**Metal-printing robot cell for long aluminium parts**

**Who and why**
- Aircraft and rail suppliers machine long ribbed spars from solid plate and scrap most of it. They want to build them up from welding wire instead.
- The product is a six-axis robot arm on a floor track, beside a rotator that holds and turns the workpiece.

**Workpiece**
- Starts as an aluminium strip, 5,700 × 260 × 12 mm.
- Printed on both faces, over a band 200 mm wide, without unclamping.
- The strip must be free to grow as it heats.

**Arm**
- Payload 150 kg, because the torch is exchanged for other tools. Centre of mass up to 200 mm in front of the tool flange and 100 mm off its axis.
- Reach of at least 2.4 m from the arm's upright axis to the wrist centre.
- At least 7 m of travel, covering both strip ends.
- Moves 5.7 m along the track in 5 s.
- Returns to a point within ±0.5 mm.

**Site**
- Floor area 11 × 7 m, cables included.
- Hall door and lorry: no assembly longer than 7 m. Crane: 2 t.
- People step on floor covers: 1,000 N.
- Welding spatter and metal dust.
- A second track across the workpiece, ready for another arm later.

**Must fit**
- Tool changer to ISO 9409-1-125.
- The customer's 500 A welding set: source with cooler, 54 kg; wire feeder, 590 × 255 × 410 mm, 25 kg.
- 400 V three-phase supply.

**Business**
- 10 cells a year.
- Factory cost aim: €300,000 without the welding set.
- We are heavy-machine builders. Our largest mill covers 1.8 m in one setting, and this volume pays for no permanent dies.

**Design reasoning**

**1. What 150 kg asks of each joint**

The load's centre lies 430 mm from the wrist centre and 100 mm off axis, so A4 and A5 see up to 150 × 9.81 × 0.44 = 650 Nm. At the elbow the load gives 150 × 9.81 × 1.53 = 2.25 kNm, and a wrist of about 90 kg adds 0.97 kNm. With the arm stretched level, the shoulder carries an estimated 9.7 kNm.

Motor torque × ratio × 0.85 gives:

| Axis | Motor, ratio | Gives | Needs |
|---|---|---|---|
| A2 | 20 Nm, 241 | 4.1 kNm | 9.7 kNm |
| A3 | 20 Nm, 221 | 3.76 kNm | 3.22 kNm |
| A4 | 9 Nm, 121 | 0.9 kNm | 0.65 kNm |
| A5 | 9 Nm, 105 | 0.8 kNm | 0.65 kNm |
| A6 | 9 Nm, 81 | 0.6 kNm | 0.15 kNm |

Only the shoulder falls short. Links of 1,250 and 1,100 mm, the second with a 55 mm drop, on a shoulder offset of 350 mm reach 2,701 mm.

**2. Helping the shoulder**

A drive that holds 9.7 kNm alone needs more than twice this motor and reducer. I add a hydropneumatic cylinder that pulls on an ear behind the link arm's hub.
- Bore 70 and rod 40 leave 2,592 mm². At 126 bar that is 33 kN, and on a lever of 196 mm it gives 6.4 kNm.
- The drive is left with about 3.3 kNm. With the link 60° from upright and the forearm level the cylinder helps less, and about 4.0 kNm remain, just within the 4.1 it gives.
- In a fast move the pressure reaches 160 bar. The barrel's inner wall then sees 84 MPa.
- If the cylinder loses pressure, the drive can't hold the arm for long, and it could fall on someone. Before release, A2's brake must be made to come on at once, and to stop and hold it alone. Holding takes 9,700 / 241 = 40 Nm at the motor and stopping clearly more, which may take a special motor. The stopping torque, and the signal that trips the brake when the pressure falls, have still to be worked out.

**3. Cast arm: iron, with an aluminium forearm**

Welded boxes need no patterns, but the column holds two motors, two reducer seats and the cylinder's pivot, on faces that look four ways. Each box would need many plates, jigs and stress relief. Sand casting needs only patterns, which last for years at ten a year, and that serves the cost aim.
- Base, column, link arm, wrist housing and swing body are ductile iron. The column's wall is 18 mm.
- The forearm is A356 with 13 mm walls, because its weight hangs on the shoulder.
- The large joint faces carry 3 to 4 mm of stock.

**4. Wrist motors behind the elbow**

Three 10 kg motors at the wrist, rather than 265 mm behind the elbow, would add 30 × 9.81 × 1.37 = 0.4 kNm at the elbow, most of its drive's margin. On the forearm's rear face they help to balance the tube instead. They turn three concentric shafts of 45, 30 and 15 mm, two through toothed belts and one directly. The outer shaft drives A4's reducer. Bevel gears and a belt in each cheek of the wrist fork carry the other two motions on. The price is that A4 also moves A5 and A6, and A5 moves A6, which the controller must correct.

**5. Crossing the strip in 5 s**

The carriage and all it bears weigh about 2,275 kg. A ball screw of 63 mm, 7.5 m long, whirls at about 280 rpm. With a 40 mm lead it would need over 1,700 rpm. A rack has no such limit.
- A 25-tooth module 4 pinion behind a 10:1 gearbox gives 20 × 10 × 0.85 / 0.05 = 3.4 kN.
- At 1.89 m/s top speed, 5.7 m takes 5.7 / 1.89 + 1.89 × 2,275 / 3,400 = 4.3 s, before friction. But that speed is 3,610 rpm at the motor, and its rating of 5 kW at 20 Nm is 2,390 rpm. The 1.25 m/s this gives would take 5.4 s.
- A runaway brings 4,960 J to the end. Two hydraulic buffers there take 8,000 J.

**6. A track longer than the door**

The track is 9,450 mm long, so it comes as two welded halves, bolted and pinned. Each rail has three 3,150 mm lengths, and the middle one bridges the joint. A rack length bridges it too.

Welding bends the beams, so the seats for rail and rack are milled afterwards. The bars that carry them are 1,575 mm long, one mill setting each. Rail and rack lie against the two sides of one milled rib.

The second track has the same beams, rails and cable troughs. It gets no rack or carriage until its arm is ordered.

**7. Holding a strip that cannot carry itself**

Held only at its ends, the strip would sag 430 mm. A full table would hide one face. Two box beams with inward ledges support 20 mm of each edge and leave 220 mm open below. Clamp bars leave 230 mm open above. Their screws pass outside the strip, through a foot 36 mm wide that reaches under them. A narrow foot beyond the screws would let them press the bars onto the strip. The rebate is 13 mm deep, because one of 12 mm would pinch any strip that is thicker than its nominal size. Free like this, the strip can creep lengthwise as it warms and cools, and the print with it. It needs one fixed point to grow from, and how to hold it there and still let it come away has to be worked out.

The frame hangs between two stands. Its out-of-balance is about 0.4 kNm, so the elbow's reducer and motor serve here too. One large motor type drives five axes, or fewer if A2 or the track needs another motor, which helps the cost. Warmed by 50 K the frame grows 3.6 mm, and the tail bearing floats 6 mm each way.

**8. Current and hoses**

- Welding current leaves the strip by a 185 mm² lead along the rotator's axis, through the tail bearing's bore. So it has no need to cross a bearing. It twists as the frame turns, so the rotator's range must be set by what the lead bears.
- A drag chain in a covered trough feeds the carriage. Arm cables rise through the hollow A1 reducer.
- The wire feeder rides on the column, so the torch hoses need only span the arm. They cross the forearm over a saddle.

**Making**

- Castings: sand-cast, then machined.
- Shafts, cartridges, tool flange, and the cylinder's barrel, piston and rod: turned. Shafts and rod are also ground, and the barrel is honed.
- Pinions and centre gear: hobbed and induction-hardened.
- Stands, brackets, guards and troughs: cut plate and folded sheet, welded. No special dies.
- Beams and ties: sawn box section.
- Conduit clamps: sintered nylon, with steel sleeves that take the screw load.
- Bought: motors, reducers, gearbox, rails, bearings, mitre gears, belts, seals, accumulators, tool changer, torch.

**Assembly and service**

1. Join the track halves. Fit rails, troughs and racks, slide on the runner blocks, then weld the end stops.
2. Fit deck, drag chain, track drive and covers.
3. Set up the stands and hang the fixture frame.
4. Build the arm aside, lower it onto two pins in one lift, and fit eight M24 bolts.
5. Add junction box, hoses, print head and welding gear.

The A1 pinion slides onto its motor shaft and is held by an end screw, since pressing it on would load the motor's bearings. Two covered windows open onto the wrist motors' belts. Each axis is zeroed with a gauge pin through two reamed holes.

**Check against the brief**

Four changes required here before release are still missing, and the model doesn't have them: A2's stronger, at-once brake, the safety-rated limits with fence and cabinet, the strip's fixed point, and covers for rails and rack.

- Payload 150 kg: to be tested. Calculated holding torque is enough at A2 and A3, on estimated masses, but A2 has only about 0.1 kNm to spare, and moving the load takes more. The torque in motion must be worked out from final masses, and A2 may need a larger motor or a stronger cylinder. A3's margin of 0.5 kNm must also carry whatever part of the forearm's own weight the motors don't balance. The wrist's reducers are small for their declared torques, and the supplier must confirm them.
- Reach 2.4 m: met, 2,701 mm.
- Travel 7 m: met, 7,800 mm, past both strip ends.
- 5.7 m in 5 s: not shown, 4.3 s or 5.4 s depending on the motor's speed. Its supplier must confirm torque at the higher speed, or motor or gearbox ratio must change.
- ±0.5 mm: to be tested. The track pinion's teeth alone allow 0.25 mm of play. What the gearbox and the arm's gears add has to be summed first.
- Both faces, 200 mm band: met for width, 220 mm at the narrower face. Torch access close to the frame's ends is to be tested.
- Strip free to grow: met by calculation for a flat strip. The rebate leaves 13 - 12 = 1 mm over it. Warmed by 200 K, it grows 5,700 × 0.000023 × 200 = 26 mm lengthwise, where each end has 140 mm of room, and 260 × 0.000023 × 200 = 1.2 mm sideways, where the foot leaves 3 mm on each side. Printing also bends the strip against the bars, and whether it still slides then is to be tested.
- Floor 11 × 7 m: not met yet. Track, rotator and cables fit, at 9.8 × 6.1 m with the carriage at its end, but the control cabinet and the arm's swing need room besides. With 7,800 + 2 × 2,701 mm the wrist centre alone could sweep 13.2 m, so before release safety-rated limits must keep arm and tool inside an interlocked fence. Fence and cabinet must both fit on the 11 × 7 m, with the cabinet outside the fence; that is still to be laid out.
- Longest assembly 7 m: met, the 6,180 mm frame.
- Crane 2 t: met, with the arm at an estimated 1,275 kg.
- Step of 1,000 N: not shown yet. The cover brackets see 1,000 × 260 / 2,025 = 128 MPa at the arm's root, under the 235 MPa of plain structural steel. But a step at the tip can pull the anchor beside the foot with 1,000 × 225 / 50 = 4.5 kN, through the trough's 2.5 mm floor, and that joint must be worked out. The sheet between the brackets is to be tested.
- Second track, tool flange and welding set: met. The track lies beyond the workpiece, 3,910 mm from the first. The flange has the 125 mm hole circle and 80 mm pilot, and source and feeder have their plinth and shelf.
- 400 V: motors and welding source suit it. The cabinet for drives and stop circuit is still to be designed.
- Spatter and dust: guards, covers and shaft seals are there; to be tested. Rails and rack still lie open, and need covers before release.
- Cost: not costed, and to be priced against the €300,000 before release. Sand castings, cut plate and shared drives serve it.

Weak spots:
- The frame and its load, about 90 kg/m, sag up to 3.1 mm at mid-span, and the sag reverses when the frame turns. The strip then also shifts by its 1 mm of play, and by up to 3 mm either way sideways. The path must follow the measured strip.
- With the wrist bent up and back, the tool changer meets the hose saddle at an estimated 114° of A5. A controller stop at 113° would leave only about 6 mm there, so the limit must be worked out with the hoses in place, and lowered if they need it.
- The torch hoses have slack for printing, not for the full ranges of A4 and A6. Overrun, they could tear with 500 A and cooling water inside, so the controller limits both axes. The limits are set on each cell before it prints, with source and cooler off: both axes are turned slowly, alone and together and over the whole ranges of A2, A3 and A5, and stopped before a hose or lead draws tight. A2 and A3 count too, because the hoses start on the column and aren't clamped at the saddle, so a stretched arm takes slack from the wrist. They hold with every tool, because the tool changer's own lead crosses the same axes.

design.py (build123d, millimetres) builds the pieces and their assembly, and ends with product, the parts list, where each made piece names the folder of its shop programs. Part 1 of 6:

FILE: design.py
"""Wire-arc metal printing robot: a six-axis arm on a floor track, beside a two-column rotator."""

import math
from collections import defaultdict, namedtuple
from contextlib import contextmanager
from functools import cache

from build123d import *


# ---------------------------------------------------------------- axes and pose
BASE_Z = 330                                    # base face above the floor
SHOULDER_X, SHOULDER_Z = 350, 750
LINK, FOREARM, DROP, FLANGE = 1250, 1100, 55, 230
HEADING, LEAN, ELBOW, BEND = 28, 13, 2, 60      # column from +x, link from upright, forearm from square, flange from straight
PRESS, SLIP = 0.02, 0.04                        # on the shaft's diameter
SEAT_FIT = 0.01                                 # a small bearing's k5 and N7 seats
HUB_FIT = {15: 0.01, 30: 0.02, 40: 0.03, 110: 0.04}     # shaft: a keyed steel hub's bore under its size, to be shrunk on at 150 C at most
PULLEY_FIT = {15: 0.02, 19: 0.03, 30: 0.03, 45: 0.06}   # the same for aluminium, which grows away from its shaft when both run warm
MILLED = 0.1                                    # more play for a spigot whose seat is too wide for the boring head
PITCH = {3: 0.5, 4: 0.7, 5: 0.8, 6: 1, 8: 1.25, 10: 1.5, 12: 1.75, 16: 2, 20: 2.5, 24: 3}
CLEAR = {3: 3.4, 4: 4.5, 5: 5.5, 6: 6.6, 8: 9, 10: 11, 12: 13.5, 16: 17.5, 20: 22, 24: 25}
CAP_HEAD = {3: (5.5, 2.5), 4: (7, 3), 5: (8.5, 4), 6: (10, 5), 8: (13, 6), 10: (16, 8), 12: (18, 10), 16: (24, 14)}    # ISO 4762: head, key
HEX_HEAD = {6: (10, 5.2), 8: (13, 6.8), 10: (16, 6.4), 12: (18, 10.8), 16: (24, 14.8), 24: (36, 15)}                    # flats, height
KEY = {15: (5, 2), 19: (6, 2.5), 30: (5, 3), 32: (10, 3), 40: (12, 3), 45: (5, 3), 110: (10, 3)}                      # shaft: key's width, height over the shaft
PLUG_D, PLUG_PITCH, PLUG_SUNK = 10, 1, 6        # screw plugs M10 x 1, DIN 906 and DIN 910
ZERO_PIN, WRIST_ZERO_PIN = 10, 6                # each axis is mastered with a gauge pin through two reamed holes


def ring(across, count, first=0):
    """Points on a bolt circle."""
    return [polar(across / 2, first + 360 * k / count) for k in range(count)]


def polar(radius, angle):
    return radius * math.cos(math.radians(angle)), radius * math.sin(math.radians(angle))


def grid(xs, ys):
    return [(x, y) for x in xs for y in ys]


def both(size):
    return -size, size


# ---------------------------------------------------------------- motors and reducers
Motor = namedtuple("Motor", "name side length spigot circle screw flange shaft reach kg rating")
LARGE = Motor("Large motor", 190, 340, 180, 215, 12, 15, 32, 58, 33, "400 V 5 kW 20 Nm 11 A")      # IEC 60072 flange F215
SMALL = Motor("Small motor", 130, 180, 110, 145, 8, 11, 19, 40, 10, "400 V 2.8 kW 9 Nm 6 A")
SPIGOT_HIGH = 4

# z = 0 is the back of the case's flange; the case runs from -back to front, and the carrier ends at out.
Reducer = namedtuple("Reducer", "name case rim flange back front out circle count screw carrier out_circle out_screw sun bore ratio kg")
A1 = Reducer("A1", 400, 480, 30, 45, 68, 80, 440, 16, 12, 312, 260, 16, 110, 90, 60, 84)
A2 = Reducer("A2", 350, 410, 32, 70, 78, 90, 380, 16, 12, 272, 224, 16, 48, 0, 241, 88)
A3 = Reducer("A3", 256, 300, 22, 48, 56, 66, 278, 12, 10, 200, 166, 12, 28, 0, 221, 36)
A4 = Reducer("A4", 152, 180, 12, 28, 38, 45, 166, 16, 6, 120, 96, 10, 45, 34, 121, 8)
A5 = Reducer("A5", 134, 160, 10, 0, 48, 54, 147, 16, 6, 104, 84, 10, 15, 0, 105, 5)
A6 = A5._replace(name="A6", back=20, front=28, out=34, count=12, out_circle=62, out_screw=8, ratio=81)
THROUGH_CARRIER, TAPPED_CASE = (A2, A4, A5), (A2,)
OPEN_BACK = A1, A2, A3                          # their housing holds the lubricant; the wrist's are sealed and greased for life
SQUEEZED = 0.8                                  # an O-ring's groove against its cord
CASE_CORD, CASE_GROOVE_IN = 4, 9
CARRIER_RINGS, MOTOR_RING = {A2: (256, 3), A5: (62, 2)}, (184.6, 2)     # middle and cord
DOWEL_D, DOWEL_L = 8, 16                        # in the wrist's carriers
PIN_POSITION = 0.04                             # their holes' tolerance zone, from the pilot
POST_SPREAD = 13                                # degrees from a carrier post's middle to its screws
Bearing = namedtuple("Bearing", "name bore outside width")
B6002, B6006 = Bearing("6002", 15, 32, 9), Bearing("6006", 30, 55, 13)
B61909, B61912 = Bearing("61909", 45, 68, 12), Bearing("61912", 60, 85, 13)
Spur = namedtuple("Spur", "module teeth width bore")
CENTRE_GEAR, A1_PINION, TRACK_PINION = Spur(3, 76, 30, A1.sun), Spur(3, 24, 50, LARGE.shaft), Spur(4, 25, 40, 40)
BACKLASH = 0.25
CENTRE_THREAD, SHAFT_CHAMFER = {LARGE: (12, 28), SMALL: (6, 16)}, 1     # in a motor's shaft end, DIN 332-2 D: diameter and depth
A1_PINION_OUT, A1_PINION_NECK = 20, 25          # from the motor's flange; the bore of its shoulder
PUSH_FIT, END_WASHER = 0.03, (35, 13, 5)        # its F6 bore on the motor's k6 shaft; DIN 6340 M12

# ---------------------------------------------------------------- base
FOOT_D, FOOT_T, FOOT_CIRCLE = 900, 35, 830
DRUM_D, DRUM_TOP_D, DRUM_H, BASE_WALL = 740, 680, 296, 15
A1_SEAT_Z, BASE_BORE = 305, 130
FOOT_BOLTS = [polar(FOOT_CIRCLE / 2, corner + side) for corner in (45, 135, 225, 315) for side in both(12)]
BOX_Y, BOX_Z, BOX_PORT = -385, 160, 80          # the junction box's pad
BOX_SCREWS, EARTH_AT = grid(both(60), both(45)), (-62, 0)
FOOT_PINS, FOOT_PIN = ring(FOOT_CIRCLE, 2), (20, 50)
A1_DRAIN, A1_ZERO = (140, 0), (250, 67.5)                           # the zero hole's radius and angle on the column

# ---------------------------------------------------------------- A1 stop: the column's lug drags a peg from pad to pad, so that it turns 186 degrees each way
DRAG_Y, DRAG_Z, DRAG_TRAVEL, DRAG_PLAY = -281, 300, 66, 0.5
SLIDER, PEG_D, PEG_H, DRAG_PAD_L = (60, 50, 20), 30, 32, 20
DRAG_COVER, DRAG_SCREWS, SUNK_HEAD = (272, 92, 8), grid((-95, 0, 95), both(34)), 2.24 * 8       # ISO 10642 M8
A1_LUG_R, A1_LUG_W, A1_LUG_T = 305, 40, 25

# ---------------------------------------------------------------- column; rows are x, bottom, top, far side, near side, fullness
COLUMN_Z, COLUMN_D, COLUMN_WALL = A1_SEAT_Z + A1.out, 520, 18
COLUMN_ROWS = [(-565, 615, 785, -70, 150, 4), (-465, 600, 785, -95, 150, 4), (-250, 452, 785, -175, 140, 4), (-30, 440, 835, -205, 95, 4),
               (160, 452, 960, -205, 48, 4), (335, 495, 1005, -195, 24, 4), (605, 495, 1005, -185, 24, 4)]
COWL_R, COWL_MOUTH_R, COWL_WINDOW_Y, TAIL_R = 255, 222, 88, 85
WELL_X, WELL_Y, WELL_Z = (-296, 90), 120, 508   # the opening round the A1 motor
WELL_R, WELL_FOOT_R = (155, 70), 50             # its rear and front corners; where the tail's wall runs into its floor
GEAR_ROOM_Z, A1_MOTOR_Z, A1_MOTOR_ANGLE, CENTRE_GEAR_Z = 484, 515, 200, 445
A1_MOTOR_AT = polar(CENTRE_GEAR.module * (CENTRE_GEAR.teeth + A1_PINION.teeth) / 2, A1_MOTOR_ANGLE)
CABLE_TUBE_D, CABLE_TUBE_L, TUBE_SEAL_D = 80, 225, 75
A2_CASE_Y, A2_MOTOR_Y = -65, 41
SHELF_Y, SHELF_Z = -268, 436
SHELF_SCREWS = [(x, 478) for x in (-70, 0, 70)]
A2_BUFFER_R, A2_BUFFER_ANGLES, A2_LUG_ANGLES = 268, (52, 128), (-42, 186)       # where the column's lugs stand on the link when they meet a buffer; the lugs
BUFFER_D, BUFFER_H, BUFFER_FOOT = 44, 30, 15
STOP_PAD, LUG_W, BUFFER_DOWN, A2_PAD_Y, A3_PAD_Y = (56, 44), 44, 26, -86, -168
A2_ZERO, A3_ZERO = polar(250, A2_LUG_ANGLES[1]), (120, -130)                    # link upright, forearm square to it
FOOT_NOTCH, COWL_TOP_Z = (9, 40, 28), SHOULDER_Z + COWL_R - 9                   # deep, wide, high

# ---------------------------------------------------------------- counterbalance
PIVOT, EAR_X, BALANCER_Y, PIVOT_FACE_Y = (-480, 705), -205, -228, -175
PIVOT_D, EAR_PIN_D, EYE_W, BLOCK_W, BLOCK_L = 50, 25, 42, 100, 120
PIVOT_COLLAR_D, PIVOT_SEAT_D = PIVOT_D + 18, PIVOT_D - SLIP - 2 * PRESS      # the pin passes through the bushes into its seat
BARREL_D, BARREL_BORE, BARREL_X, ROD_D = 85, 70, (70, 415), 40
HEAD_L, HEAD_H, ACCUMULATOR_Z, BARREL_SEAT = 55, 240, 104, 5
TIE_RODS, TIE_ROD_L = grid(both(38), both(38)), 425
ROD_END_L, ROD_L, PISTON_L = 75, 415, 40
ROD_THREAD, ACCUMULATOR_PORT, GAUGE_PORT = (24, 2), (18, 1.5), (12, 1.5)        # diameter and pitch; the ports are ISO 9974-1
SEAL_GROOVE, WEAR_GROOVE = (BARREL_BORE - 12, -18, -6), (BARREL_BORE - 3, -35, -25)     # on the piston: diameter, from, to
ROD_BUSH_L, ROD_SEAL_L, GLAND_D, SPOT_FACE = 25, 10, ROD_D + 10, 0.5
BARREL_RING, PISTON_RING = (75.5, 2.5), (35, 3)  # middle and cord
ROD_SUNK, ROD_SPIGOT_D = 7, PISTON_RING[0] - PISTON_RING[1]         # the rod centres the piston; its O-ring lies round a spigot that bears on the piston's floor
ROD_BUSH_BORE, PIVOT_BUSH_BORE = ROD_D + 0.06, PIVOT_D + 0.06       # ISO 4379: E6 as sold, H8 once pressed in
GLAND_DEEP = SQUEEZED * BARREL_RING[1]
BALANCER_BAR = 160

# ---------------------------------------------------------------- link arm; rows are z, back, front, outer side, inner side, fullness
LINK_PARTING = -236
LINK_ROWS = [(-215, -215, 215, -318, -162, 5), (20, -210, 215, -322, -160, 5), (280, -152, 188, -322, -160, 5), (630, -136, 154, -312, -165, 5),
             (1000, -134, 136, -298, -174, 5), (1235, -162, 162, -288, -178, 5), (1412, -162, 162, -288, -178, 5)]
LINK_ROOM_ROWS = [(10, -110, 170, -296, -182, 4), (140, -135, 186, -305, -176, 5), (280, -136, 172, -306, -176, 5), (630, -121, 139, -297, -180, 5),
                  (1000, -119, 121, -283, -189, 5), (1175, -70, 70, -268, -200, 4)]
EAR_ROWS = [(-70, -70, 70, -328, -166, 4), (15, -70, 70, -328, -166, 4), (150, -56, 66, -314, -170, 4), (300, -40, 40, -285, -195, 3)]
EAR_ANGLE, HUB_R, HEAD_R = 35, 215, 162
WEB_Y, SCOOP, SCOOP_R, HEAD_RECESS_D = -205, (35, -195), 270, 250
A2_FACE_Y, PILOT_DEEP = A2_CASE_Y - A2.out, 6
CLAMP_PADS = [(170, -326), (1030, -302)]        # z, face
LINK_BOSSES = [(x, z, y) for x in (-62, 72) for z, y in ((490, -323), (640, -318))]
CONDUIT_D, CLAMP_HIGH, CLAMP_SCREWS, LIMITER_D = 70, 48, grid(both(52), [0]), 12
A3_BUFFER_R, A3_BUFFER_ANGLES = 200, (-23, 59)  # where the link's lug stands on the forearm when it meets a buffer

# ---------------------------------------------------------------- forearm; rows are x, bottom, top, far side, near side, fullness
REAR_X, NOSE_X, TUBE_R, FOREARM_WALL = -160, 705, 104, 13
FOREARM_ROWS = [(REAR_X - 4, -283, 173, -92, 92, 5), (0, -278, 168, -102, 102, 4.5), (150, -240, 112, -104, 104, 3.4), (320, -186, 56, -104, 104, 2.4),
                (480, -163, 49, -104, 104, 2), (540, -159, 49, -104, 104, 2), (NOSE_X + 4, -159, 49, -104, 104, 2)]
A3_CASE_Y, A3_MOTOR_Y, BRIDGE_X = -112, 112, -50
A3_FACE_Y = A3_CASE_Y - A3.out
MOTOR_PITCH, MOTOR_PLATE = 145, (184, 456, 15)
PLATE_SCREWS, PLATE_PINS = grid(both(76), (-160, -55, 55, 160)), grid([76], both(108))
RETAINER, RETAINER_SCREWS = (76, 76, 3), grid(both(30), both(30))
WINDOW, WINDOW_X, WINDOW_OUT = (52, 60), -112, 229                  # over each motor's belt
WINDOW_COVER, WINDOW_SCREWS = (72, 88, 3), grid(both(24), both(38))
CONDUIT_POST_X, CONDUIT_POST_Z, POST_SCREWS = 365, 64, grid(both(22), [0])
SPLITTER_AT, SPLITTER_SCREWS = (215, 108, -70), grid([0], both(42))

# ---------------------------------------------------------------- wrist; x from the wrist centre
ADAPTER_L, ADAPTER_FLANGE, ADAPTER_PILOT = 50, 14, 170
ADAPTER_SCREWS = ring(194, 20, 9)
NECK_X = NOSE_X + ADAPTER_L + A4.out - FOREARM
NECK_ROWS = [(NECK_X - 8, -84, 84, -84, 84, 2), (-265, -84, 84, -86, 86, 2), (-215, -85, 85, -94, 94, 2.5), (-120, -89, 89, -96, 96, 3.2)]
CROSS_X, CHEEK_R, CHEEK_TAIL_R, CHEEK_RIM = -180, 95, 80, 13
FORK_Y, POCKET_Y, CHEEK_Y, COVER_H, COVER_WALL, COVER_SEAT = 69, 80, 100, 20, 4, 8
COVER_SCREWS = ([polar(CHEEK_R - CHEEK_RIM / 2, a) for a in (-90, -54, -18, 18, 54, 90)] + grid([CROSS_X / 2], both(81))
                + [(CROSS_X + x, y) for x, y in (polar(CHEEK_TAIL_R - CHEEK_RIM / 2, a) for a in (110, 180, 250))])
SWING_Y, SWING_R, SNOUT_R, SNOUT_X, TRUNNION_D = 66, 96, 65, 170, 58
Cartridge = namedtuple("Cartridge", "nose start flange circle")     # diameters, but start is along its shaft, from the gears' apex
SMALL_CARTRIDGE, LARGE_CARTRIDGE, CARTRIDGE_END = Cartridge(60, 42, 96, 78), Cartridge(102, 64, 130, 116), 90
Mitre = namedtuple("Mitre", "module teeth face bore hub front back")
CARTRIDGE_CORD, SHAFT_SEAL_W, NECK_SEAT = 1.5, 7, 40
SMALL_MITRE, LARGE_MITRE = Mitre(2.5, 20, 10, 15, 28, 18, 42), Mitre(3, 30, 15, 30, 44, 44, 62)
CROSS_END, KEY_L = 112, 14
CHEEK_TEETH, REAR_TEETH, BELT_PITCH = 40, 48, 5                     # HTD 5M
BELT_W, BELT_T, CHEEK_BELT_Y, CHEEK_RIM_Y = 15, 1.8, 98, (97.5, 113.5)
ROLLER_D, ROLLER_BORE, ROLLER_THROW = 26, 20, 3.5                   # a roller on each belt's back sets its tension
CHEEK_ROLLER, REAR_ROLLER = 25, 34                                  # from the line through the pulleys
CHEEK_ROLLER_SCREW = CROSS_X / 2 - ROLLER_THROW, CHEEK_ROLLER
INNER_D, MIDDLE_D, MIDDLE_BORE, OUTER_D, OUTER_BORE = 15, 30, 19, 45, 33
INNER_X = (-133, FOREARM + CROSS_X - SMALL_MITRE.front)
MIDDLE_X = (-112, FOREARM + CROSS_X - LARGE_MITRE.front)
OUTER_X = (-90, NOSE_X + 10)
MIDDLE_RIM, OUTER_RIM = (-150, -128), (-122, -100)                  # the rear pulleys' teeth
REAR_BELTS = {"A4": OUTER_RIM[0] + 3 - REAR_X, "A5": MIDDLE_RIM[0] + 3 - REAR_X}     # from the motor plate
MOTOR_END_X, PULLEY_WEB = REAR_X - MOTOR_PLATE[2] + SMALL.reach, 6  # the wrist motors' shaft ends
REAR_ROLLERS = grid([REAR_ROLLER], both(MOTOR_PITCH / 2))
TOOL_CIRCLE, TOOL_PILOT, TOOL_FLANGE_D = 125, 80, 160               # ISO 9409-1-125, eleven M10 and a 10 H7 pin hole
TOOL_FLANGE_T, TOOL_PILOT_DEEP = FLANGE - SNOUT_X - A6.out, 17
A5_RANGE, FORK_X, A5_BUFFER, A5_BUFFER_OUT = 125, -104, (25, 20), 117           # the fork's root is a vee, parallel to the swing body at the ends of its range
A4_ZERO_R, A5_ZERO_R, A6_ZERO = 97, CHEEK_R - CHEEK_RIM / 2, polar(A6.circle / 2, 7.5)

# ---------------------------------------------------------------- print head; z from the tool flange
CHANGER_H, CONE_H, CONE_FLANGE, SENSOR_H = 62, 152, 16, 62
CONE_SCREWS, SENSOR_SCREWS, HOLDER_SCREWS = ring(146, 6), ring(60, 4, 45), grid([8], both(16))
TORCH_LEAN, TORCH_D, TORCH_AT, TORCH_UP, TORCH_DOWN = 15, 38, (-108, 415), 110, 335
HOLDER_W, CAP_T, CAP_SCREWS = 68, 25, grid(both(26), [0])
FEEDER, FEEDER_AT = (590, 255, 410), (-147, -463)
FEEDER_SCREWS = grid(both(220), both(80))
SADDLE_X, BAND_X = 645, (598, 692)
SADDLE_SPACERS = [(-180, 118), (-85, 232), (45, 245), (185, 150)]
SADDLE_SCREWS = [(x, 218) for x in (-45, -15, 15)]

# ---------------------------------------------------------------- track and carriage
GAUGE, TRACK_MID, SECOND_TRACK = 1360, -385, (3910, 220)
BEAM, SOLE, RAIL_BAR = (160, 200, 6), (300, 120, 20), (150, 15)
TIE, TIE_PITCH, TIE_Z, HAUNCH = (120, 80, 4), 850, 76, 85
TOOTH = math.pi * TRACK_PINION.module
MODULE_L = 376 * TOOTH                                                                              # a track is two welded halves, bolted and pinned together
SOLES_Y = (90, 0.5 * TIE_PITCH, 2.5 * TIE_PITCH, 4.5 * TIE_PITCH)                                   # from their joint
JOINT_FLANGE, JOINT_BOLTS, JOINT_PIN = (60, 160, 20), grid([4], both(52)), (16, 40)
RAIL, RAIL_PITCH = (45, 38), MODULE_L / 45
RAIL_L, RAIL_HOLES = 30 * RAIL_PITCH, [(0, RAIL_PITCH * (k + 0.5)) for k in range(-15, 15)]         # three lengths a side: the middle one bridges the joint
RAIL_Z, RUNNER = SOLE[2] + BEAM[1] + RAIL_BAR[1], (86, 140, 60)
RUNNERS, RUNNER_SCREWS = grid(both(GAUGE / 2), (-380, 480)), grid(both(30), both(30))
RACK_TEETH, RACK_SIDE, RACK_X, RACK_COUNT, RACK_SCREW_X = 141, 40, 592, 5, 616
RACK_L, RIB_H = RACK_TEETH * TOOTH, 5                                                               # rack and rail lie against the two sides of a milled rib
RACK_PITCH, RACK_ROOT_R = RACK_L / 9, 0.6
RACK_HOLES = [RACK_PITCH * k for k in range(-4, 5)]
DRIVE_AT = (RACK_X - TRACK_PINION.module * TRACK_PINION.teeth / 2, 770)
# 2,275 kg at 1.89 m/s, and the drive's 9 kN over the buffers' 100 of stroke, are 4,960 J; two buffers take 8,000.
BUMPER_L, BUMPER_Z, STOP_T, STOP_EDGE, STOP_TOP_W = 290, 302, 25, 24, 120
COVER_L, COVER_X, COVER_Z, COVER_LIP, TRACK_SHEET = 2350, (-1200, -860), 465, 80, 2.5               # the trailing cables run under the inner lip
COVER_FIXINGS, COVER_FIXING_Z = (*both(1050), *both(350)), COVER_Z - 50
COVER_BRACKETS, COVER_BRACKET_T = [y + math.copysign(25, y) for y in COVER_FIXINGS], 6              # in the trough, each beside an anchor
COVER_BRACKET_LEG, COVER_BRACKET_ARM = (95, 60), (320, 45, 25)                                      # wide at foot and top; long, deep at root and tip
DECK_SEAT, DECK_LANE, RUNNER_SUNK = 2, 3, 11                                                        # milled into the deck's top and underside
DECK, DECK_Y = (1480, 1070, BASE_Z - RAIL_Z - RUNNER[2] + DECK_SEAT + DECK_LANE), 65
CHAIN_X, CHAIN_MOUTH_Y, CHAIN_ARM_T = -965, -262, 8
CHAIN_W, CHAIN_H, CHAIN_BAND, CHAIN_PITCH, CHAIN_EAR = 150, 50, 10, 65, (20, 100, 4)
CHAIN_LINKS, CHAIN_R = {-1: 36, 1: 29}, (BASE_Z + CHAIN_ARM_T - TRACK_SHEET) / 2                    # in the lower and the upper run
CHAIN_AT = CHAIN_X, CHAIN_MOUTH_Y + CHAIN_LINKS[1] * CHAIN_PITCH, TRACK_SHEET + CHAIN_H / 2 + CHAIN_R
CHAIN_SCREWS = {side: grid([CHAIN_X + x for x in both((CHAIN_W + CHAIN_EAR[0]) / 2)], [CHAIN_AT[1] - links * CHAIN_PITCH + y for y in (25, 75)]) for side, links in CHAIN_LINKS.items()}
DRIVE_PLATE, DRIVE_SCREWS = (250, 420, 20), grid(both(70), (-250, -200))                            # from the pinion's axis
GEARBOX_PILOT, GEARBOX_H, GEARBOX_SCREWS = 130, 230, ring(165, 4, 45)
GUARD = (250, 280, 680)
TRAY, TRAY_AT, TRAY_SCREWS = (1130, 760, 12), (-170, 870), grid((-450, -85, 280), (520, 575))
SOURCE, COOLER_H, PLINTH_H, SOURCE_AT = (625, 290, 475), 230, 180, (-400, 1040)
PLINTH_SCREWS, SOURCE_SCREWS = grid(both(250), both(172)), grid(both(250), both(100))
SHIELD_X, SHIELD_Y, SHIELD_H, POST = (-520, 320), 800, 780, 80
JUNCTION, JUNCTION_X, JUNCTION_T = (360, 150, 200), 25, 2.5
JUNCTION_MOUTH, GASKET_T, LID_SCREWS = (312, 166), 2, grid((-167, -56, 56, 167), both(90))
BOARD, BOARD_SCREWS = (90, 160, 1.6), grid(both(40), both(75))
BOARD_X, LID_HOLE, LID_EARTH, PORT_HOLE = 105, (55, 45), (-50, -50), 75

# ---------------------------------------------------------------- rotator; y from a stand's front face
ROTATOR_X, ROTATOR_Z, ROTATOR_MID, FRAME_L = 1700, 920, 350, 5980
DISC_D, DISC_T, FACEPLATE_T, DISC_SCREWS = 970, 25, 15, ring(880, 6, 30)
FRAME_BEAM, FRAME_GAUGE, FRAME_END = (120, 160, 6), 500, (100, 400, 12)
BRACKET, BRACKET_Z, GUSSET_X = (660, 300, 20), 280, (-240, -80, 80, 240)
FRAME_GAP, BRACKET_PIN = 20, (12, 30)
BRACKET_SCREWS = grid((*both(30), *both(130), *both(190)), [FRAME_GAP + FRAME_END[0] / 2])
BRACKET_PINS, ROTATOR_ZERO_R = grid(both(285), [FRAME_GAP + FRAME_END[0] / 2]), 380
STAND_W, STAND_TOP, STAND_CHAMFER, STAND_DEEP, STAND_T, STAND_SHEET = 750, 1340, 165, 110, 30, 6
STAND_FOOT, HOOD_L, HOOD_Z = (950, 850, 25), 560, 1180
STAND_LEVELLERS, LEVELLER_OUT = grid(both(430), both(360)), 25
STAND_ANCHORS = grid(both(200), (-250, 100))
BELL_L, BELL_SCREWS = 80, ring(A3.circle, 6, 0)
SPAR_L, RIB_PITCH, RIB_L, RIB_COUNT, SPAR_H, BEAD_W = 5620, 525, 200, 11, 40, 20
STRIP, STRIP_Z, SPAR_Y = (260, 5700, 12), 15, -60
BED_W, BED_T, BED_PITCH, STRIP_CLAMP_X = 80, 10, 230, 142                                           # a ledge along each beam leaves the strip's underside open
STRIP_CLAMP, CLAMP_HEEL = (54, 4 * BED_PITCH - 10, 25), 36             # the heel reaches under the screws
CLAMP_REBATE = STRIP[2] + 1                                                                              # the strip has play
STRIP_CLAMP_SCREWS = [(0, BED_PITCH * (k + 0.5)) for k in range(-2, 2)]
WORK_BOLT_Y, WORK_LEAD_D, WORK_LEAD_WAY = 2820, 25, 40                                              # 185 mm2
EYE_BOLT_AT, DOOR_SCREWS = (285, 0), (150, 600, 1050)
HANDLE_AT, HANDLE_SCREWS, STAND_SEAMS, SEAM_W = (205, 115), grid(both(66), [0]), (270, 1075), 6


# ================================================================ modelling helpers
UP = (Align.CENTER, Align.CENTER, Align.MIN)
WAYS = {"+x": (1, 0, 0), "-x": (-1, 0, 0), "+y": (0, 1, 0), "-y": (0, -1, 0), "+z": (0, 0, 1), "-z": (0, 0, -1)}


def facing(way, x=0, y=0, z=0, turn=0):
    """The plane through x, y, z that looks that way, turned about its normal."""
    across = Vector((0, 1, 0) if "x" in way else (1, 0, 0)).rotate(Axis((0, 0, 0), WAYS[way]), turn)
    return Plane((x, y, z), x_dir=across, z_dir=WAYS[way])


# Machined features, each below a plane that looks at the tool. over: metal that goes above the plane; rough: the hole that is there before.
Bore = namedtuple("Bore", "name plane d depth over rough lead at", defaults=(0, 0, 0, 0, [(0, 0)]))
Flat = namedtuple("Flat", "name plane length width radius over at", defaults=([(0, 0)],))
Drilled = namedtuple("Drilled", "name plane at d depth")
Reamed = namedtuple("Reamed", "name plane at d depth")
Tapped = namedtuple("Tapped", "name plane at d depth fine", defaults=(0,))      # fine: the pitch, where it isn't the coarse one
DRILL_POINT, TAP_RUNOUT = 140, 3                # degrees; pitches drilled past a thread


def turned(profile):
    """The solid that (radius, z) points sweep about z."""
    with BuildPart() as solid:
        with BuildSketch(Plane.XZ):
            with BuildLine():
                Polyline(*[p for p, before in zip(profile, profile[-1:] + profile[:-1]) if p != before], close=True)
            make_face()
        revolve(axis=Axis.Z)
    return solid.part


def sleeve(outside, bore, z0, z1):
    return turned([(bore / 2, z0), (outside / 2, z0), (outside / 2, z1), (bore / 2, z1)])


def slab(length, width, radius, z0, z1, at=(0, 0)):
    with BuildPart() as solid:
        with BuildSketch(Plane.XY.offset(z0)):
            with Locations(at):
                RectangleRounded(length, width, radius)
        extrude(amount=z1 - z0)
    return solid.part


def pitch_of(cut):
    return cut.fine or PITCH[cut.d]


def drill_point(d):
    return d / 2 / math.tan(math.radians(DRILL_POINT / 2))


def cutter(cut):
    """What one machined feature takes away."""
    if isinstance(cut, Flat):
        with BuildPart() as flat:
            with BuildSketch():
                if 2 * cut.radius < cut.width:
                    RectangleRounded(cut.length, cut.width, cut.radius)
                else:
                    SlotOverall(cut.length, cut.width)
            extrude(amount=cut.over)
        return flat.part
    r = cut.d / 2
    if isinstance(cut, Bore):
        return turned([(0, -cut.depth), (r, -cut.depth), (r, -cut.lead), (r + cut.lead, 0), (r + cut.lead, cut.over), (0, cut.over)])
    if isinstance(cut, Tapped):
        core, end = cut.d - pitch_of(cut), cut.depth + TAP_RUNOUT * pitch_of(cut)
        return turned([(0, -end - drill_point(core)), (core / 2, -end), (core / 2, -cut.depth), (r, -cut.depth), (r, 0), (0, 0)])
    return turned([(0, -cut.depth - drill_point(cut.d)), (r, -cut.depth), (r, 0), (0, 0)])


def machine(cuts):
    """Cuts the features into the part that is being built."""
    for cut in cuts:
        tool = cutter(cut)
        add([cut.plane * Pos(*at) * tool for at in cut.at], mode=Mode.SUBTRACT)


def boss(plane, d, height, draft=2):
    """A cast boss that is d across at the plane, and widens down to its root."""
    return plane * Rot(0, 0, 50) * turned([(0, 0), (d / 2, 0), (d / 2 + height * math.tan(math.radians(draft)), -height), (0, -height)])


def pad(plane, length, width, radius, height, draft=2):
    """The same with a rounded rectangle for its face."""
    grow = height * math.tan(math.radians(draft))
    with BuildPart() as solid:
        with BuildSketch(plane):
            RectangleRounded(length, width, radius)
        with BuildSketch(plane.offset(-height)):
            RectangleRounded(length + 2 * grow, width + 2 * grow, radius + grow)
        loft(ruled=True)
    return solid.part


def pear(r0, r1, x1):
    """Two circles, at 0 and at x1, joined by their tangents."""
    sine = (r0 - r1) / x1
    cosine, out = math.sqrt(1 - sine ** 2), math.copysign(1, x1)
    a, b = [[(x + r * sine, side * r * cosine) for side in both(1)] for x, r in ((0, r0), (x1, r1))]
    with BuildSketch() as outline:
        with BuildLine():
            ThreePointArc(a[0], (-out * r0, 0), a[1])
            Line(a[1], b[1])
            ThreePointArc(b[1], (x1 + out * r1, 0), b[0])
            Line(b[0], a[0])
        make_face()
    return outline.sketch


Fold = namedtuple("Fold", "path thickness radius length")      # path: the sheet's middle line in x and z; it runs along y


def folded(fold):
    """Sheet bent along parallel lines."""
    points = [Vector(*p) for p in fold.path]
    ways = [(b - a).normalized() for a, b in zip(points, points[1:])]
    left = [Vector(-w.Y, w.X) * fold.thickness / 2 for w in ways]
    with BuildPart() as sheet:
        with BuildSketch(Plane.XZ):
            with BuildLine():
                for side in both(1):
                    here = points[0] + left[0] * side
                    for k, corner in enumerate(points[1:-1]):
                        back = (fold.radius + fold.thickness / 2) * math.tan(math.radians(ways[k].get_angle(ways[k + 1]) / 2))
                        start, end = corner - ways[k] * back + left[k] * side, corner + ways[k + 1] * back + left[k + 1] * side
                        Line(here, start)
                        TangentArc(start, end, tangent=ways[k])
                        here = end
                    Line(here, points[-1] + left[-1] * side)
                for k in (0, -1):
                    Line(points[k] - left[k], points[k] + left[k])
            make_face()
        extrude(amount=fold.length / 2, both=True)
    return sheet.part


def pierce(plane, points, d, reach=8):
    """Round holes through the wall that lies at the plane."""
    with Locations(plane), Locations(*points):
        Cylinder(d / 2, 2 * reach, mode=Mode.SUBTRACT)


def keyway(bore, z0, z1):
    """A keyway toward +x in the hub that is being built."""
    width, high = KEY[bore]
    with Locations((0, 0, z0)):
        Box(bore / 2 + high + 0.3, width, z1 - z0, align=(Align.MIN, Align.CENTER, Align.MIN), mode=Mode.SUBTRACT)


def fitted_key(shaft, z0, z1):
    """The key that a bought shaft comes with."""
    width, high = KEY[shaft]
    with Locations((shaft / 2 - 2, 0, z0)):
        Box(high + 2, width, z1 - z0, align=(Align.MIN, Align.CENTER, Align.MIN))


def section(x, y0, y1, z0, z1, fullness, parting, slope):
    """A casting's outline across X: fullness 2 is an ellipse, 5 nearly square; both halves lean in from the parting."""
    middle, handle, edges = (y0 + y1) / 2, (2 ** (-1 / fullness) - 0.5) / 0.375, []
    for y, z, way in ((y1, z1, 1), (y0, z1, -1), (y0, z0, 1), (y1, z0, -1)):
        lean = math.copysign(min(slope * abs(z - parting) * min(fullness - 2, 1), 0.5 * abs(y - middle)), y - middle)
        poles = [(x, y, parting), (x, y - lean * handle, parting + (z - parting) * handle), (x, middle + (y - lean - middle) * handle, z), (x, middle, z)]
        edges.append(Edge.make_bezier(*poles[::way]))
    return Wire(edges)


def barrel(row, depth, parting):
    """Rows that close an end as a barrel about Z."""
    x, y0, y1, z0, z1, fullness = row
    middle, rows = (y0 + y1) / 2, []
    for wide in (0.12, 0.2, 0.3, 0.4, 0.5, 0.6, 0.7, 0.8, 0.87, 0.93, 0.97, 0.99, 1):
        high = 1 - (1 - wide) ** 4
        rows.append((x + depth * (1 - math.sqrt(1 - wide ** 2)), middle + (y0 - middle) * wide, middle + (y1 - middle) * wide,
                     parting + (z0 - parting) * high, parting + (z1 - parting) * high, fullness))
    return rows


def evenly(rows, count):
    """Rows at even steps, on curves through the given ones that never overshoot them."""
    steps = [math.hypot(b[0] - a[0], max(abs(v - u) for u, v in zip(a[1:5], b[1:5]))) for a, b in zip(rows, rows[1:])]
    rates = [[(v - u) / h for u, v in zip(a, b)] for a, b, h in zip(rows, rows[1:], steps)]
    slopes = [rates[0], *([2 * p * q / (p + q) if p * q > 0 else 0 for p, q in zip(a, b)] for a, b in zip(rates, rates[1:])), rates[-1]]
    for i in range(count):
        s, k = i * sum(steps) / (count - 1), 0
        while k < len(steps) - 1 and s > steps[k]:
            s, k = s - steps[k], k + 1
        t, h = s / steps[k], steps[k]
        yield [(1 + 2 * t) * (1 - t) ** 2 * a + t * (1 - t) ** 2 * h * p + t * t * (3 - 2 * t) * b + t * t * (t - 1) * h * q
               for a, b, p, q in zip(rows[k], rows[k + 1], slopes[k], slopes[k + 1])]


def sculpted(rows, at, parting=0, start=0, end=0, count=16, draft=3):
    """A smooth solid along the X of a plane; start and end are the radii of barrel ends."""
    first = barrel(rows[0], start, parting) if start else rows[:1]
    last = barrel(rows[-1], -end, parting)[::-1] if end else rows[-1:]
    rows, wires = list(evenly(first + rows[1:-1] + last, count)), []
    for k, row in enumerate(rows):
        a, b = rows[max(k - 1, 0)], rows[min(k + 1, count - 1)]
        steep = min(math.hypot(1, max(abs(b[1] - a[1]), abs(b[2] - a[2])) / (b[0] - a[0])), 4)
        wires.append(at * section(*row, parting, math.tan(math.radians(draft)) * steep))
    return Solid.make_loft(wires)


def inside(rows, wall):
    return [(x, y0 + wall, y1 - wall, z0 + wall, z1 - wall, fullness) for x, y0, y1, z0, z1, fullness in rows]


def case_screws(reducer):
    return ring(reducer.circle, reducer.count, 180 / reducer.count)


def carrier_screws(reducer):
    if reducer is A3:
        return ring(reducer.out_circle, 18)
    if reducer is A6:
        return ring(reducer.out_circle, 12)[1:]
    spread = both(POST_SPREAD) if reducer.carrier < 150 else (-POST_SPREAD - 2, 0, POST_SPREAD + 2)
    return [polar(reducer.out_circle / 2, post + side) for post in (60, 180, 300) for side in spread]


def carrier_pins(reducer):
    return ring(reducer.out_circle, 3)[:1] if reducer is A6 else ring(reducer.out_circle, 3)[1:]


def oil_ways(plane, points, depth):
    """Threads for plugs, and the drillings from them to a gear room."""
    return [Tapped("oil ways", plane, points, PLUG_D, 16, PLUG_PITCH), Drilled("oil ways", plane.offset(-12), points, PLUG_D - PLUG_PITCH, depth - 12)]


def stop_pads(plane, radius, angles):
    """The tops of two cast pads, back to back between the angles, and the seat that each turns to the lug: its buffer is only pressed."""
    tops = [plane.location * Rot(0, 0, angle) * Pos(radius, side * (LUG_W / 2 + BUFFER_H + STOP_PAD[1] / 2 + 2)) for angle, side in zip(sorted(angles), (1, -1))]
    seats = [top * Pos(0, -side * STOP_PAD[1] / 2) * Rot(side * 88, 0, 0) * Pos(0, -side * BUFFER_DOWN) for top, side in zip(tops, (1, -1))]
    return [Plane(top) for top in tops], [Plane(seat) for seat in seats]


def stop_rib(plane, tops, height):
    """The two pads with the arc that braces them against each other."""
    a, b = (plane.to_local_coords(top.origin) for top in tops)
    with BuildPart() as rib:
        with BuildSketch(Plane(plane.origin, x_dir=tops[0].origin - plane.origin, z_dir=(tops[0].origin - plane.origin).cross(plane.z_dir))):
            Polygon((a.length + 10, -6), (a.length - 10, -6), (a.length - 14, 6 - height), (a.length + 14, 6 - height), align=None)
        revolve(axis=Axis(plane.origin, plane.z_dir), revolution_arc=a.get_angle(b))
        add([pad(top, *STOP_PAD, 5, height) for top in tops])
    return rib.part


def motor_screws(motor):
    return ring(motor.circle, 4, 45)


def motor_seat(plane, motor, rough=0):
    return [Bore("motor spigot", plane, motor.spigot + MILLED, SPIGOT_HIGH + 1, rough=rough, lead=0.5), Tapped("motor screws", plane, motor_screws(motor), motor.screw, 18)]


# ================================================================ the arm's castings
STOCK = 4                                       # on cast faces that are machined
DRAG_FLOOR = facing("+z", y=DRAG_Y, z=DRAG_Z)
DRAG_TOP = DRAG_FLOOR.offset(SLIDER[2] + DRAG_PLAY)


@cache
def base_skin():
    with BuildPart() as skin:
        with BuildSketch(Plane.XZ) as half:
            Polygon((0, -STOCK), (FOOT_D / 2, -STOCK), (FOOT_D / 2 - 2, FOOT_T + 2), (DRUM_D / 2, FOOT_T + 2), (DRUM_TOP_D / 2, DRUM_H), (0, DRUM_H), align=None)
            fillet(half.vertices().filter_by(lambda v: 0 < v.X < FOOT_D / 2 - 5), 18)
        revolve(axis=Axis.Z)
        add(boss(facing("+z", z=A1_SEAT_Z + PILOT_DEEP + STOCK), A1.carrier + 36, 22, 20))
        with BuildSketch(Plane.XY.offset(FOOT_T)):
            with Locations((DRUM_D / 2, 0)):
                RectangleRounded(130, 32, 8)
        with BuildSketch(Plane.XY.offset(DRUM_H - 30)):
            with Locations((DRUM_TOP_D / 2 - 20, 0)):
                RectangleRounded(40, 16, 6)
        rib = loft(mode=Mode.PRIVATE)
        with PolarLocations(0, 4, 45):
            add(rib)
        add(pad(facing("+z", y=BOX_Y + 49, z=BOX_Z + 75), 170, 100, 10, BOX_Z + 75 - FOOT_T, 1.2))
        add(pad(DRAG_TOP.offset(STOCK), *DRAG_COVER[:2], 30, 110))
    return skin.part


@cache
def base_cores():
    """The hollow, and the junction box's face with its cable port."""
    foot, top = DRUM_D / 2 - BASE_WALL + 4, DRUM_TOP_D / 2 - BASE_WALL + 4
    face = BOX_PAD * (slab(200, 220, 10, 0, 30) + sleeve(BOX_PORT, 0, -70, 0) + slab(136, 164, 20, -70, -20, (0, -22)))
    hollow = turned([(0, -40), (foot - 2, -40), (foot, -STOCK), (top, DRUM_H - 34), (top - 16, DRUM_H - 18), (190, DRUM_H - 18), (170, A1_SEAT_Z - 30 - STOCK),
                   (BASE_BORE / 2, A1_SEAT_Z - 30 - STOCK), (BASE_BORE / 2 - 3, A1_SEAT_Z + 40), (0, A1_SEAT_Z + 40)])
    return [hollow + face]


BASE_TOP, BASE_ROOF, BOX_PAD = facing("+z", z=A1_SEAT_Z + PILOT_DEEP), facing("-z", z=A1_SEAT_Z - 30), facing("-y", y=BOX_Y, z=BOX_Z)
BASE_CUTS = [
    Drilled("tooling holes", facing("+z", z=DRUM_H), ring(450, 4), 9, 20),
    Bore("foot", facing("-z"), FOOT_D + 10, over=STOCK + 1, rough=DRUM_D - 50),
    Bore("screw seats", BASE_ROOF, 30, over=STOCK + 1, at=carrier_screws(A1)),
    Bore("top face", BASE_TOP, A1.carrier + 60, over=STOCK + 2, rough=BASE_BORE - 20),
    Bore("reducer pilot", BASE_TOP, A1.carrier + MILLED, PILOT_DEEP, rough=BASE_BORE - 20, lead=1),
    Drilled("reducer screws", facing("+z", z=A1_SEAT_Z), carrier_screws(A1), CLEAR[16], 32),
    Bore("bolt seats", facing("+z", z=FOOT_T), 50, over=3, at=FOOT_BOLTS),
    Drilled("foot bolts", facing("-z"), FOOT_BOLTS, CLEAR[24], FOOT_T + 3),
    Reamed("locating pins", facing("-z"), FOOT_PINS, FOOT_PIN[0], FOOT_T + 4),
    Drilled("way to the drain plug", facing("+z", z=A1_SEAT_Z), [A1_DRAIN], 20, 36),
    Flat("stop cover's face", DRAG_TOP, DRAG_COVER[0] + 6, DRAG_COVER[1] + 6, 10, STOCK + 1),
    Flat("slider's way", DRAG_FLOOR, SLIDER[0] + 2 * (DRAG_TRAVEL + DRAG_PAD_L), SLIDER[1] + DRAG_PLAY, 8, SLIDER[2] + DRAG_PLAY),
    Tapped("stop cover screws", DRAG_TOP, DRAG_SCREWS, 8, 19),
    Reamed("zero hole", facing("+z", z=DRUM_H, turn=90), [polar(*A1_ZERO)], ZERO_PIN, 11),
    Tapped("box screws", BOX_PAD, BOX_SCREWS, 6, 12),
    Tapped("earth screw", BOX_PAD, [EARTH_AT], 8, 13)]


@cache
def make_base():
    with BuildPart() as base:
        add(base_skin())
        add(base_cores(), mode=Mode.SUBTRACT)
        machine(BASE_CUTS)
    return base.part


A1_MOTOR_SEAT = facing("+z", *A1_MOTOR_AT, A1_MOTOR_Z, A1_MOTOR_ANGLE - 90)
A2_CASE_SEAT, A2_MOTOR_SEAT = facing("-y", SHOULDER_X, A2_CASE_Y, SHOULDER_Z), facing("+y", SHOULDER_X, A2_MOTOR_Y, SHOULDER_Z)
COLUMN_FOOT, PIVOT_SEAT = facing("-z", z=COLUMN_Z), facing("-y", PIVOT[0], PIVOT_FACE_Y, PIVOT[1])
PIVOT_LOCK = facing("+z", PIVOT[0], PIVOT_FACE_Y + 13, PIVOT[1])


@cache
def column_skin():
    rim = COLUMN_D / 2
    with BuildPart() as skin:
        add(sculpted(COLUMN_ROWS, Plane.XZ, start=TAIL_R, end=COWL_R, count=36))
        add(turned([(0, COLUMN_Z - STOCK), (rim, COLUMN_Z - STOCK), (rim, COLUMN_Z + 40), (rim - 18, COLUMN_Z + 52), (rim - 30, WELL_Z - 32), (rim - 55, WELL_Z - 10), (0, WELL_Z + 25)]))
        add(boss(A1_MOTOR_SEAT.offset(STOCK), 250, 33))
        add(boss(A2_CASE_SEAT.offset(STOCK), A2.rim + 22, STOCK - A2_CASE_Y))
        add(boss(PIVOT_SEAT.offset(STOCK), 110, STOCK - PIVOT_FACE_Y))
        add(pad(facing("-y", y=SHELF_Y - STOCK, z=SHELF_SCREWS[0][1] - 8), 190, 56, 12, 110))
        for angle in A2_LUG_ANGLES:
            x, z = polar(A2_BUFFER_R - 6, angle)
            add(pad(facing("-y", SHOULDER_X + x, -135, SHOULDER_Z + z, angle), 64, 44, 14, 135))
    return skin.part

@cache
def column_cores():
    """The hollow with its opening round the A1 motor, and the cowl; the gear room; the A2 reducer's pocket; the flats on tail and cowl."""
    rows = inside([(PIVOT[0] + 55, 575, 785, -108, 150, 4), *COLUMN_ROWS[2:5]], COLUMN_WALL)
    with BuildPart() as hollow:
        with BuildSketch(Plane.XY.offset(WELL_Z)) as well:
            Polygon((WELL_X[0], WELL_Y), (WELL_X[0], -200), (70, -200), (WELL_X[1], 0), (WELL_X[1], WELL_Y), align=None)
            for end, radius in zip((0, -1), WELL_R):
                fillet(well.vertices().group_by(Axis.Y)[-1].sort_by(Axis.X)[end], radius)
        extrude(amount=480)
        with BuildSketch(Plane.XZ) as side:
            with Locations((WELL_X[0], WELL_Z)):
                Rectangle(500, 500, align=Align.MIN)
            fillet(side.vertices().group_by(Axis.X)[0].sort_by(Axis.Y)[0], WELL_FOOT_R)
        extrude(amount=300, both=True, mode=Mode.INTERSECT)
        add(sculpted(rows, Plane.XZ))
        with Locations((WELL_X[1] + 18, 0, WELL_Z)):
            Box(800, 800, 800, align=(Align.MAX, Align.CENTER, Align.MIN), mode=Mode.INTERSECT)
        add(boss(A1_MOTOR_SEAT.offset(STOCK), 250, 33), mode=Mode.SUBTRACT)
        add(boss(facing("+z", z=A1_MOTOR_Z + STOCK), 104, 20), mode=Mode.SUBTRACT)
    room = A1.case / 2 - STOCK
    gears = turned([(0, COLUMN_Z - 50), (COLUMN_D / 2 + 15, COLUMN_Z - 50), (COLUMN_D / 2 + 15, COLUMN_Z - STOCK), (room, COLUMN_Z - STOCK),
                    (room, GEAR_ROOM_Z - 4), (room - 4, GEAR_ROOM_Z), (0, GEAR_ROOM_Z)])
    pocket = A2_CASE_SEAT * sleeve(A2.case - 2 * STOCK, 0, -A2.back - 6, 40)
    cowl = A2_MOTOR_SEAT * turned([(0, STOCK), (COWL_MOUTH_R - 16, STOCK), (COWL_MOUTH_R - 6, STOCK + 10), (COWL_MOUTH_R + 6, 200), (0, 200)])
    window = facing("+x", WELL_X[1] - 20, COWL_WINDOW_Y, SHOULDER_Z) * sleeve(70, 0, 0, 90)
    lightening = [facing("+y", PIVOT[0] + 18, z=PIVOT[1] - 5) * sleeve(110, 0, -100, 35), facing("+y", 175, z=552, turn=24) * slab(200, 60, 28, -12, 20),
                  facing("+y", 150, z=558, turn=24) * slab(150, 56, 26, 0, 118), facing("+y", 145, z=900, turn=-29) * slab(146, 40, 18, -12, 18),
                  facing("+y", 112, z=730) * slab(60, 330, 25, -20, 16)]
    flats = [facing("-x", COLUMN_ROWS[0][0] + 4, -40, PIVOT[1] - 5) * slab(240, 90, 10, 0, 25), facing("+z", SHOULDER_X, 70, COWL_TOP_Z) * slab(240, 260, 10, 0, 30)]
    gears += facing("+y", y=COLUMN_D / 2 - 12, z=COLUMN_Z + 20) * slab(200, 80, 10, 0, 25)
    deep, wide, high = FOOT_NOTCH
    gears += [place * slab(deep + 12, wide, 4, COLUMN_Z - 10, COLUMN_Z + high) for place in PolarLocations((COLUMN_D - deep + 12) / 2, A1.count, 180 / A1.count)]
    return [hollow.part + window + cowl + lightening, gears, pocket, *flats]


COLUMN_CUTS = [
    Tapped("oil plugs", facing("+z", z=WELL_Z), [(50, 80), (-50, 100), (10, -130)], PLUG_D, WELL_Z - GEAR_ROOM_Z + 3, PLUG_PITCH),
    Tapped("oil plugs", A2_MOTOR_SEAT.offset(STOCK), ring(284, 2, 90), PLUG_D, 38, PLUG_PITCH),
    Drilled("tooling holes", facing("+y", y=215), grid((-230, -100, 30), (-620, -700)), 9, 70),
    Bore("foot", COLUMN_FOOT, COLUMN_D + 10, over=12, rough=A1.case - 20),
    Bore("A1 reducer seat", COLUMN_FOOT, A1.case + MILLED, A1.back + 2, rough=A1.case - 10, lead=1),
    Tapped("A1 reducer screws", COLUMN_FOOT, case_screws(A1), A1.screw, 24),
    Reamed("zero holes", COLUMN_FOOT, [polar(A1_ZERO[0], -A1_ZERO[1])], ZERO_PIN, 54),
    Reamed("zero holes", facing("-y", SHOULDER_X, -135, SHOULDER_Z), [A2_ZERO], ZERO_PIN, 16),
    Tapped("lifting eye", facing("+z", SHOULDER_X, 60, COWL_TOP_Z), [(0, 0)], 12, 16),
    Bore("cable tube seat", facing("+z", z=A1_MOTOR_Z), CABLE_TUBE_D, 32, over=STOCK + 1, lead=0.5),
    Bore("pinion's way", A1_MOTOR_SEAT, 82, 32, over=STOCK + 1),
    Bore("A1 motor face", A1_MOTOR_SEAT, 260, over=STOCK + 1, rough=70),
    Bore("cable tube face", facing("+z", z=A1_MOTOR_Z), 108, over=STOCK + 1, rough=60),
    *motor_seat(A1_MOTOR_SEAT, LARGE, 70),
    Bore("A2 reducer face", A2_CASE_SEAT, A2.rim + 30, over=STOCK + 1, rough=A2.case - 20),
    Bore("A2 reducer seat", A2_CASE_SEAT, A2.case + MILLED, A2.back + 2, rough=A2.case - 10, lead=1),
    Drilled("A2 reducer screws", A2_CASE_SEAT, case_screws(A2), CLEAR[A2.screw], A2_MOTOR_Y - A2_CASE_Y + STOCK + 1),
    Bore("pivot face", PIVOT_SEAT, 120, over=STOCK + 1),
    Bore("pivot seat", PIVOT_SEAT, PIVOT_SEAT_D, 62, lead=1),
    Drilled("pin's set screw", PIVOT_LOCK.offset(62), [(0, 0)], CLEAR[10], 20),
    Tapped("pin's set screw", PIVOT_LOCK.offset(42), [(0, 0)], 10, 26),
    Flat("shelf pad", facing("-y", y=SHELF_Y, z=SHELF_SCREWS[0][1] - 8), 210, 76, 10, STOCK + 1),
    Tapped("shelf screws", facing("-y", y=SHELF_Y), SHELF_SCREWS, 12, 25),
    Bore("A2 motor face", A2_MOTOR_SEAT, 260, over=STOCK + 1),
    Bore("screw seats", A2_MOTOR_SEAT, 23, over=STOCK + 1, at=case_screws(A2)),
    Bore("input's way", A2_MOTOR_SEAT, 60, 32),
    *motor_seat(A2_MOTOR_SEAT, LARGE, 50)]


@cache
def make_column():
    with BuildPart() as column:
        add(column_skin())
        for core in column_cores():
            add(core, mode=Mode.SUBTRACT)
        machine(COLUMN_CUTS)
    return column.part


ALONG_LINK = Plane(origin=(0, 0, 0), x_dir=(0, 0, 1), z_dir=(0, 1, 0))
HUB_FACE, HEAD_FACE = facing("+y", y=A2_FACE_Y + PILOT_DEEP), facing("+y", y=A3_FACE_Y + PILOT_DEEP, z=LINK)
HEAD_WEB, EAR_FACE = facing("-y", y=WEB_Y + STOCK, z=LINK), facing("-y", EAR_X, -322)
EAR_LOCK = facing("-x", EAR_X, -285)
A2_STOP, A3_LUG = facing("+y", y=A2_PAD_Y), facing("+y", y=-120, z=LINK - A3_BUFFER_R)
A2_PADS, A2_BUFFERS = stop_pads(A2_STOP, A2_BUFFER_R, [-angle for angle in A2_BUFFER_ANGLES])


@cache
def link_skin():
    with BuildPart() as skin:
        add(sculpted(LINK_ROWS, ALONG_LINK, LINK_PARTING, HUB_R, HEAD_R, count=40))
        add(Pos(EAR_X, 0, 0) * Rot(0, EAR_ANGLE, 0) * sculpted(EAR_ROWS, ALONG_LINK, LINK_PARTING, start=70, count=24))
        add(boss(HUB_FACE.offset(STOCK), A2.carrier + 40, 40, 8))
        add(boss(HEAD_FACE.offset(STOCK), A3.carrier + 30, 30, 8))
        add(stop_rib(A2_STOP, A2_PADS, 110))
        add(pad(A3_LUG, LUG_W, 56, 6, 66))
        for z, y in CLAMP_PADS:
            add(pad(facing("-y", y=y - STOCK, z=z), 130, 44, 12, 18, 10))
        for x, z, y in LINK_BOSSES:
            add(boss(facing("-y", x, y, z), 26, 19, 15))
    return skin.part


@cache
def link_core():
    """The hollow, the scoop over the shoulder hub, the slot for the rod end and the recess in the head."""
    with BuildPart() as core:
        add(sculpted(LINK_ROOM_ROWS, ALONG_LINK, LINK_PARTING - 4, count=20))
        for z, d in ((0, A2.carrier + 10), (LINK, HEAD_RECESS_D + 20)):
            add(boss(facing("-y", y=WEB_Y, z=z), d, 40, 30), mode=Mode.SUBTRACT)
        with BuildSketch(facing("-y", y=WEB_Y)):
            with Locations(SCOOP):
                Circle(SCOOP_R)
            with Locations((0, LINK)):
                Circle(HEAD_RECESS_D / 2)
        extrude(amount=150, taper=-2)
        with BuildSketch(facing("-y", y=WEB_Y)) as slot:
            Polygon((EAR_X - 140, -100), (EAR_X + 55, -100), (EAR_X + 55, 30), (EAR_X - 40, 200), (EAR_X - 140, 200), align=None)
            fillet(slot.vertices(), 30)
        extrude(amount=EYE_W + 4)
    return core.part


LINK_CUTS = [
    Drilled("tooling holes", facing("-y", y=WEB_Y), [polar(185, angle) for angle in (-30, -90, -150)], 9, 60),
    *[Drilled("tooling holes", facing(way, y=y), [(x, side * z) for x, z, _ in LINK_BOSSES], 6, 36) for way, y, side in (("-y", -325, 1), ("+y", -160, -1))],
    Bore("hub face", HUB_FACE, A2.carrier + 56, over=STOCK + 2),
    Bore("A2 pilot", HUB_FACE, A2.carrier + MILLED, PILOT_DEEP, lead=1),
    Tapped("A2 screws", HUB_FACE.offset(-PILOT_DEEP), carrier_screws(A2), A2.out_screw, 32),
    *[Tapped("buffer screws", seat, [(0, 0)], 10, 23) for seat in A2_BUFFERS],
    *[Reamed("zero holes", facing(way, A2_ZERO[0], y, A2_ZERO[1]), [(0, 0)], ZERO_PIN, depth) for way, y, depth in (("-y", -326, 80), ("+y", -168, 42))],
    Reamed("zero holes", facing("-y", y=-290, z=LINK), [A3_ZERO], ZERO_PIN, 112),
    Bore("head face", HEAD_FACE, A3.carrier + 46, over=STOCK + 1),
    Bore("A3 pilot", HEAD_FACE, A3.carrier + MILLED, PILOT_DEEP, lead=1),
    Drilled("A3 screws", HEAD_FACE.offset(-PILOT_DEEP), carrier_screws(A3), CLEAR[A3.out_screw], 29),
    Bore("A3 screw seats", HEAD_WEB, A3.out_circle + 30, over=STOCK + 1),
    Bore("ear face", EAR_FACE, 50, over=8),
    Reamed("ear pin seat", EAR_FACE, [(0, 0)], EAR_PIN_D, 162),
    Drilled("pin's set screw", EAR_LOCK.offset(74), [(0, 0)], CLEAR[10], 40),
    Tapped("pin's set screw", EAR_LOCK.offset(34), [(0, 0)], 10, 26),
    *[Flat("clamp pad", facing("-y", y=y, z=z), 150, 64, 10, STOCK + 1) for z, y in CLAMP_PADS],
    *[Tapped("clamp screws", facing("-y", y=y, z=z), CLAMP_SCREWS, 8, 26) for z, y in CLAMP_PADS],
    *[Tapped("accessory thread", facing("-y", y=y), [(x, z)], 8, 10) for x, z, y in LINK_BOSSES]]


@cache
def make_link_arm():
    with BuildPart() as link:
        add(link_skin())
        add(link_core(), mode=Mode.SUBTRACT)
        machine(LINK_CUTS)
    return link.part


A3_CASE_SEAT, A3_MOTOR_SEAT = facing("-y", y=A3_CASE_Y), facing("+y", y=A3_MOTOR_Y)
REAR_FACE, NOSE_FACE = facing("-x", REAR_X, z=-DROP), facing("+x", NOSE_X, z=-DROP)
CONDUIT_POST, SPLITTER_PAD = facing("+z", CONDUIT_POST_X, z=CONDUIT_POST_Z), facing("+y", *SPLITTER_AT)
A3_STOP, BRIDGE_FACE = facing("-y", y=A3_PAD_Y), facing("-x", BRIDGE_X, z=-DROP)
A3_PADS, A3_BUFFERS = stop_pads(A3_STOP, A3_BUFFER_R, A3_BUFFER_ANGLES)
A3_ZERO_BOSS = facing("-y", A3_ZERO[0], A3_CASE_Y - STOCK, A3_ZERO[1])
A3_OIL_Y = A3_CASE_Y + A3.back + 3
A3_OIL_PORTS = [facing("+z", y=A3_OIL_Y, z=165), facing("-z", y=A3_OIL_Y, z=-245)]      # filler and drain
WINDOWS = [facing(way, WINDOW_X, z=z - DROP) for way, z in zip(("-z", "+z"), both(WINDOW_OUT))]


@cache
def forearm_skin():
    with BuildPart() as skin:
        add(sculpted(FOREARM_ROWS, Plane.XZ, count=24))
        add(boss(A3_CASE_SEAT.offset(STOCK), A3.rim + 6, STOCK - A3_CASE_Y))
        add(boss(A3_MOTOR_SEAT.offset(STOCK), 250, 60, 8))
        add(pad(SPLITTER_PAD.offset(STOCK), 50, 106, 12, 24, 10))
        add([pad(top, *STOP_PAD, 5, height) for top, height in zip(A3_PADS, (90, -A3_PAD_Y))])
        add(pad(Plane(A3_PADS[1].location * Pos(-45, 0, A3_PAD_Y - A3_CASE_Y - 2)), 90, 32, 8, -A3_CASE_Y - 2))
        add(boss(A3_ZERO_BOSS, 28, 26, 8))
        for way in ("-y", "+y"):
            add(pad(facing(way, CONDUIT_POST_X, z=CONDUIT_POST_Z - 12).offset(20), 80, 30, 5, 20))
            for z in both(WINDOW_OUT - 9):
                add(pad(facing(way, WINDOW_X, z=z - DROP).offset(WINDOW_COVER[1] / 2 + 2), WINDOW_COVER[0] + 6, 24, 3, WINDOW_COVER[1] / 2 + 2))
    return skin.part
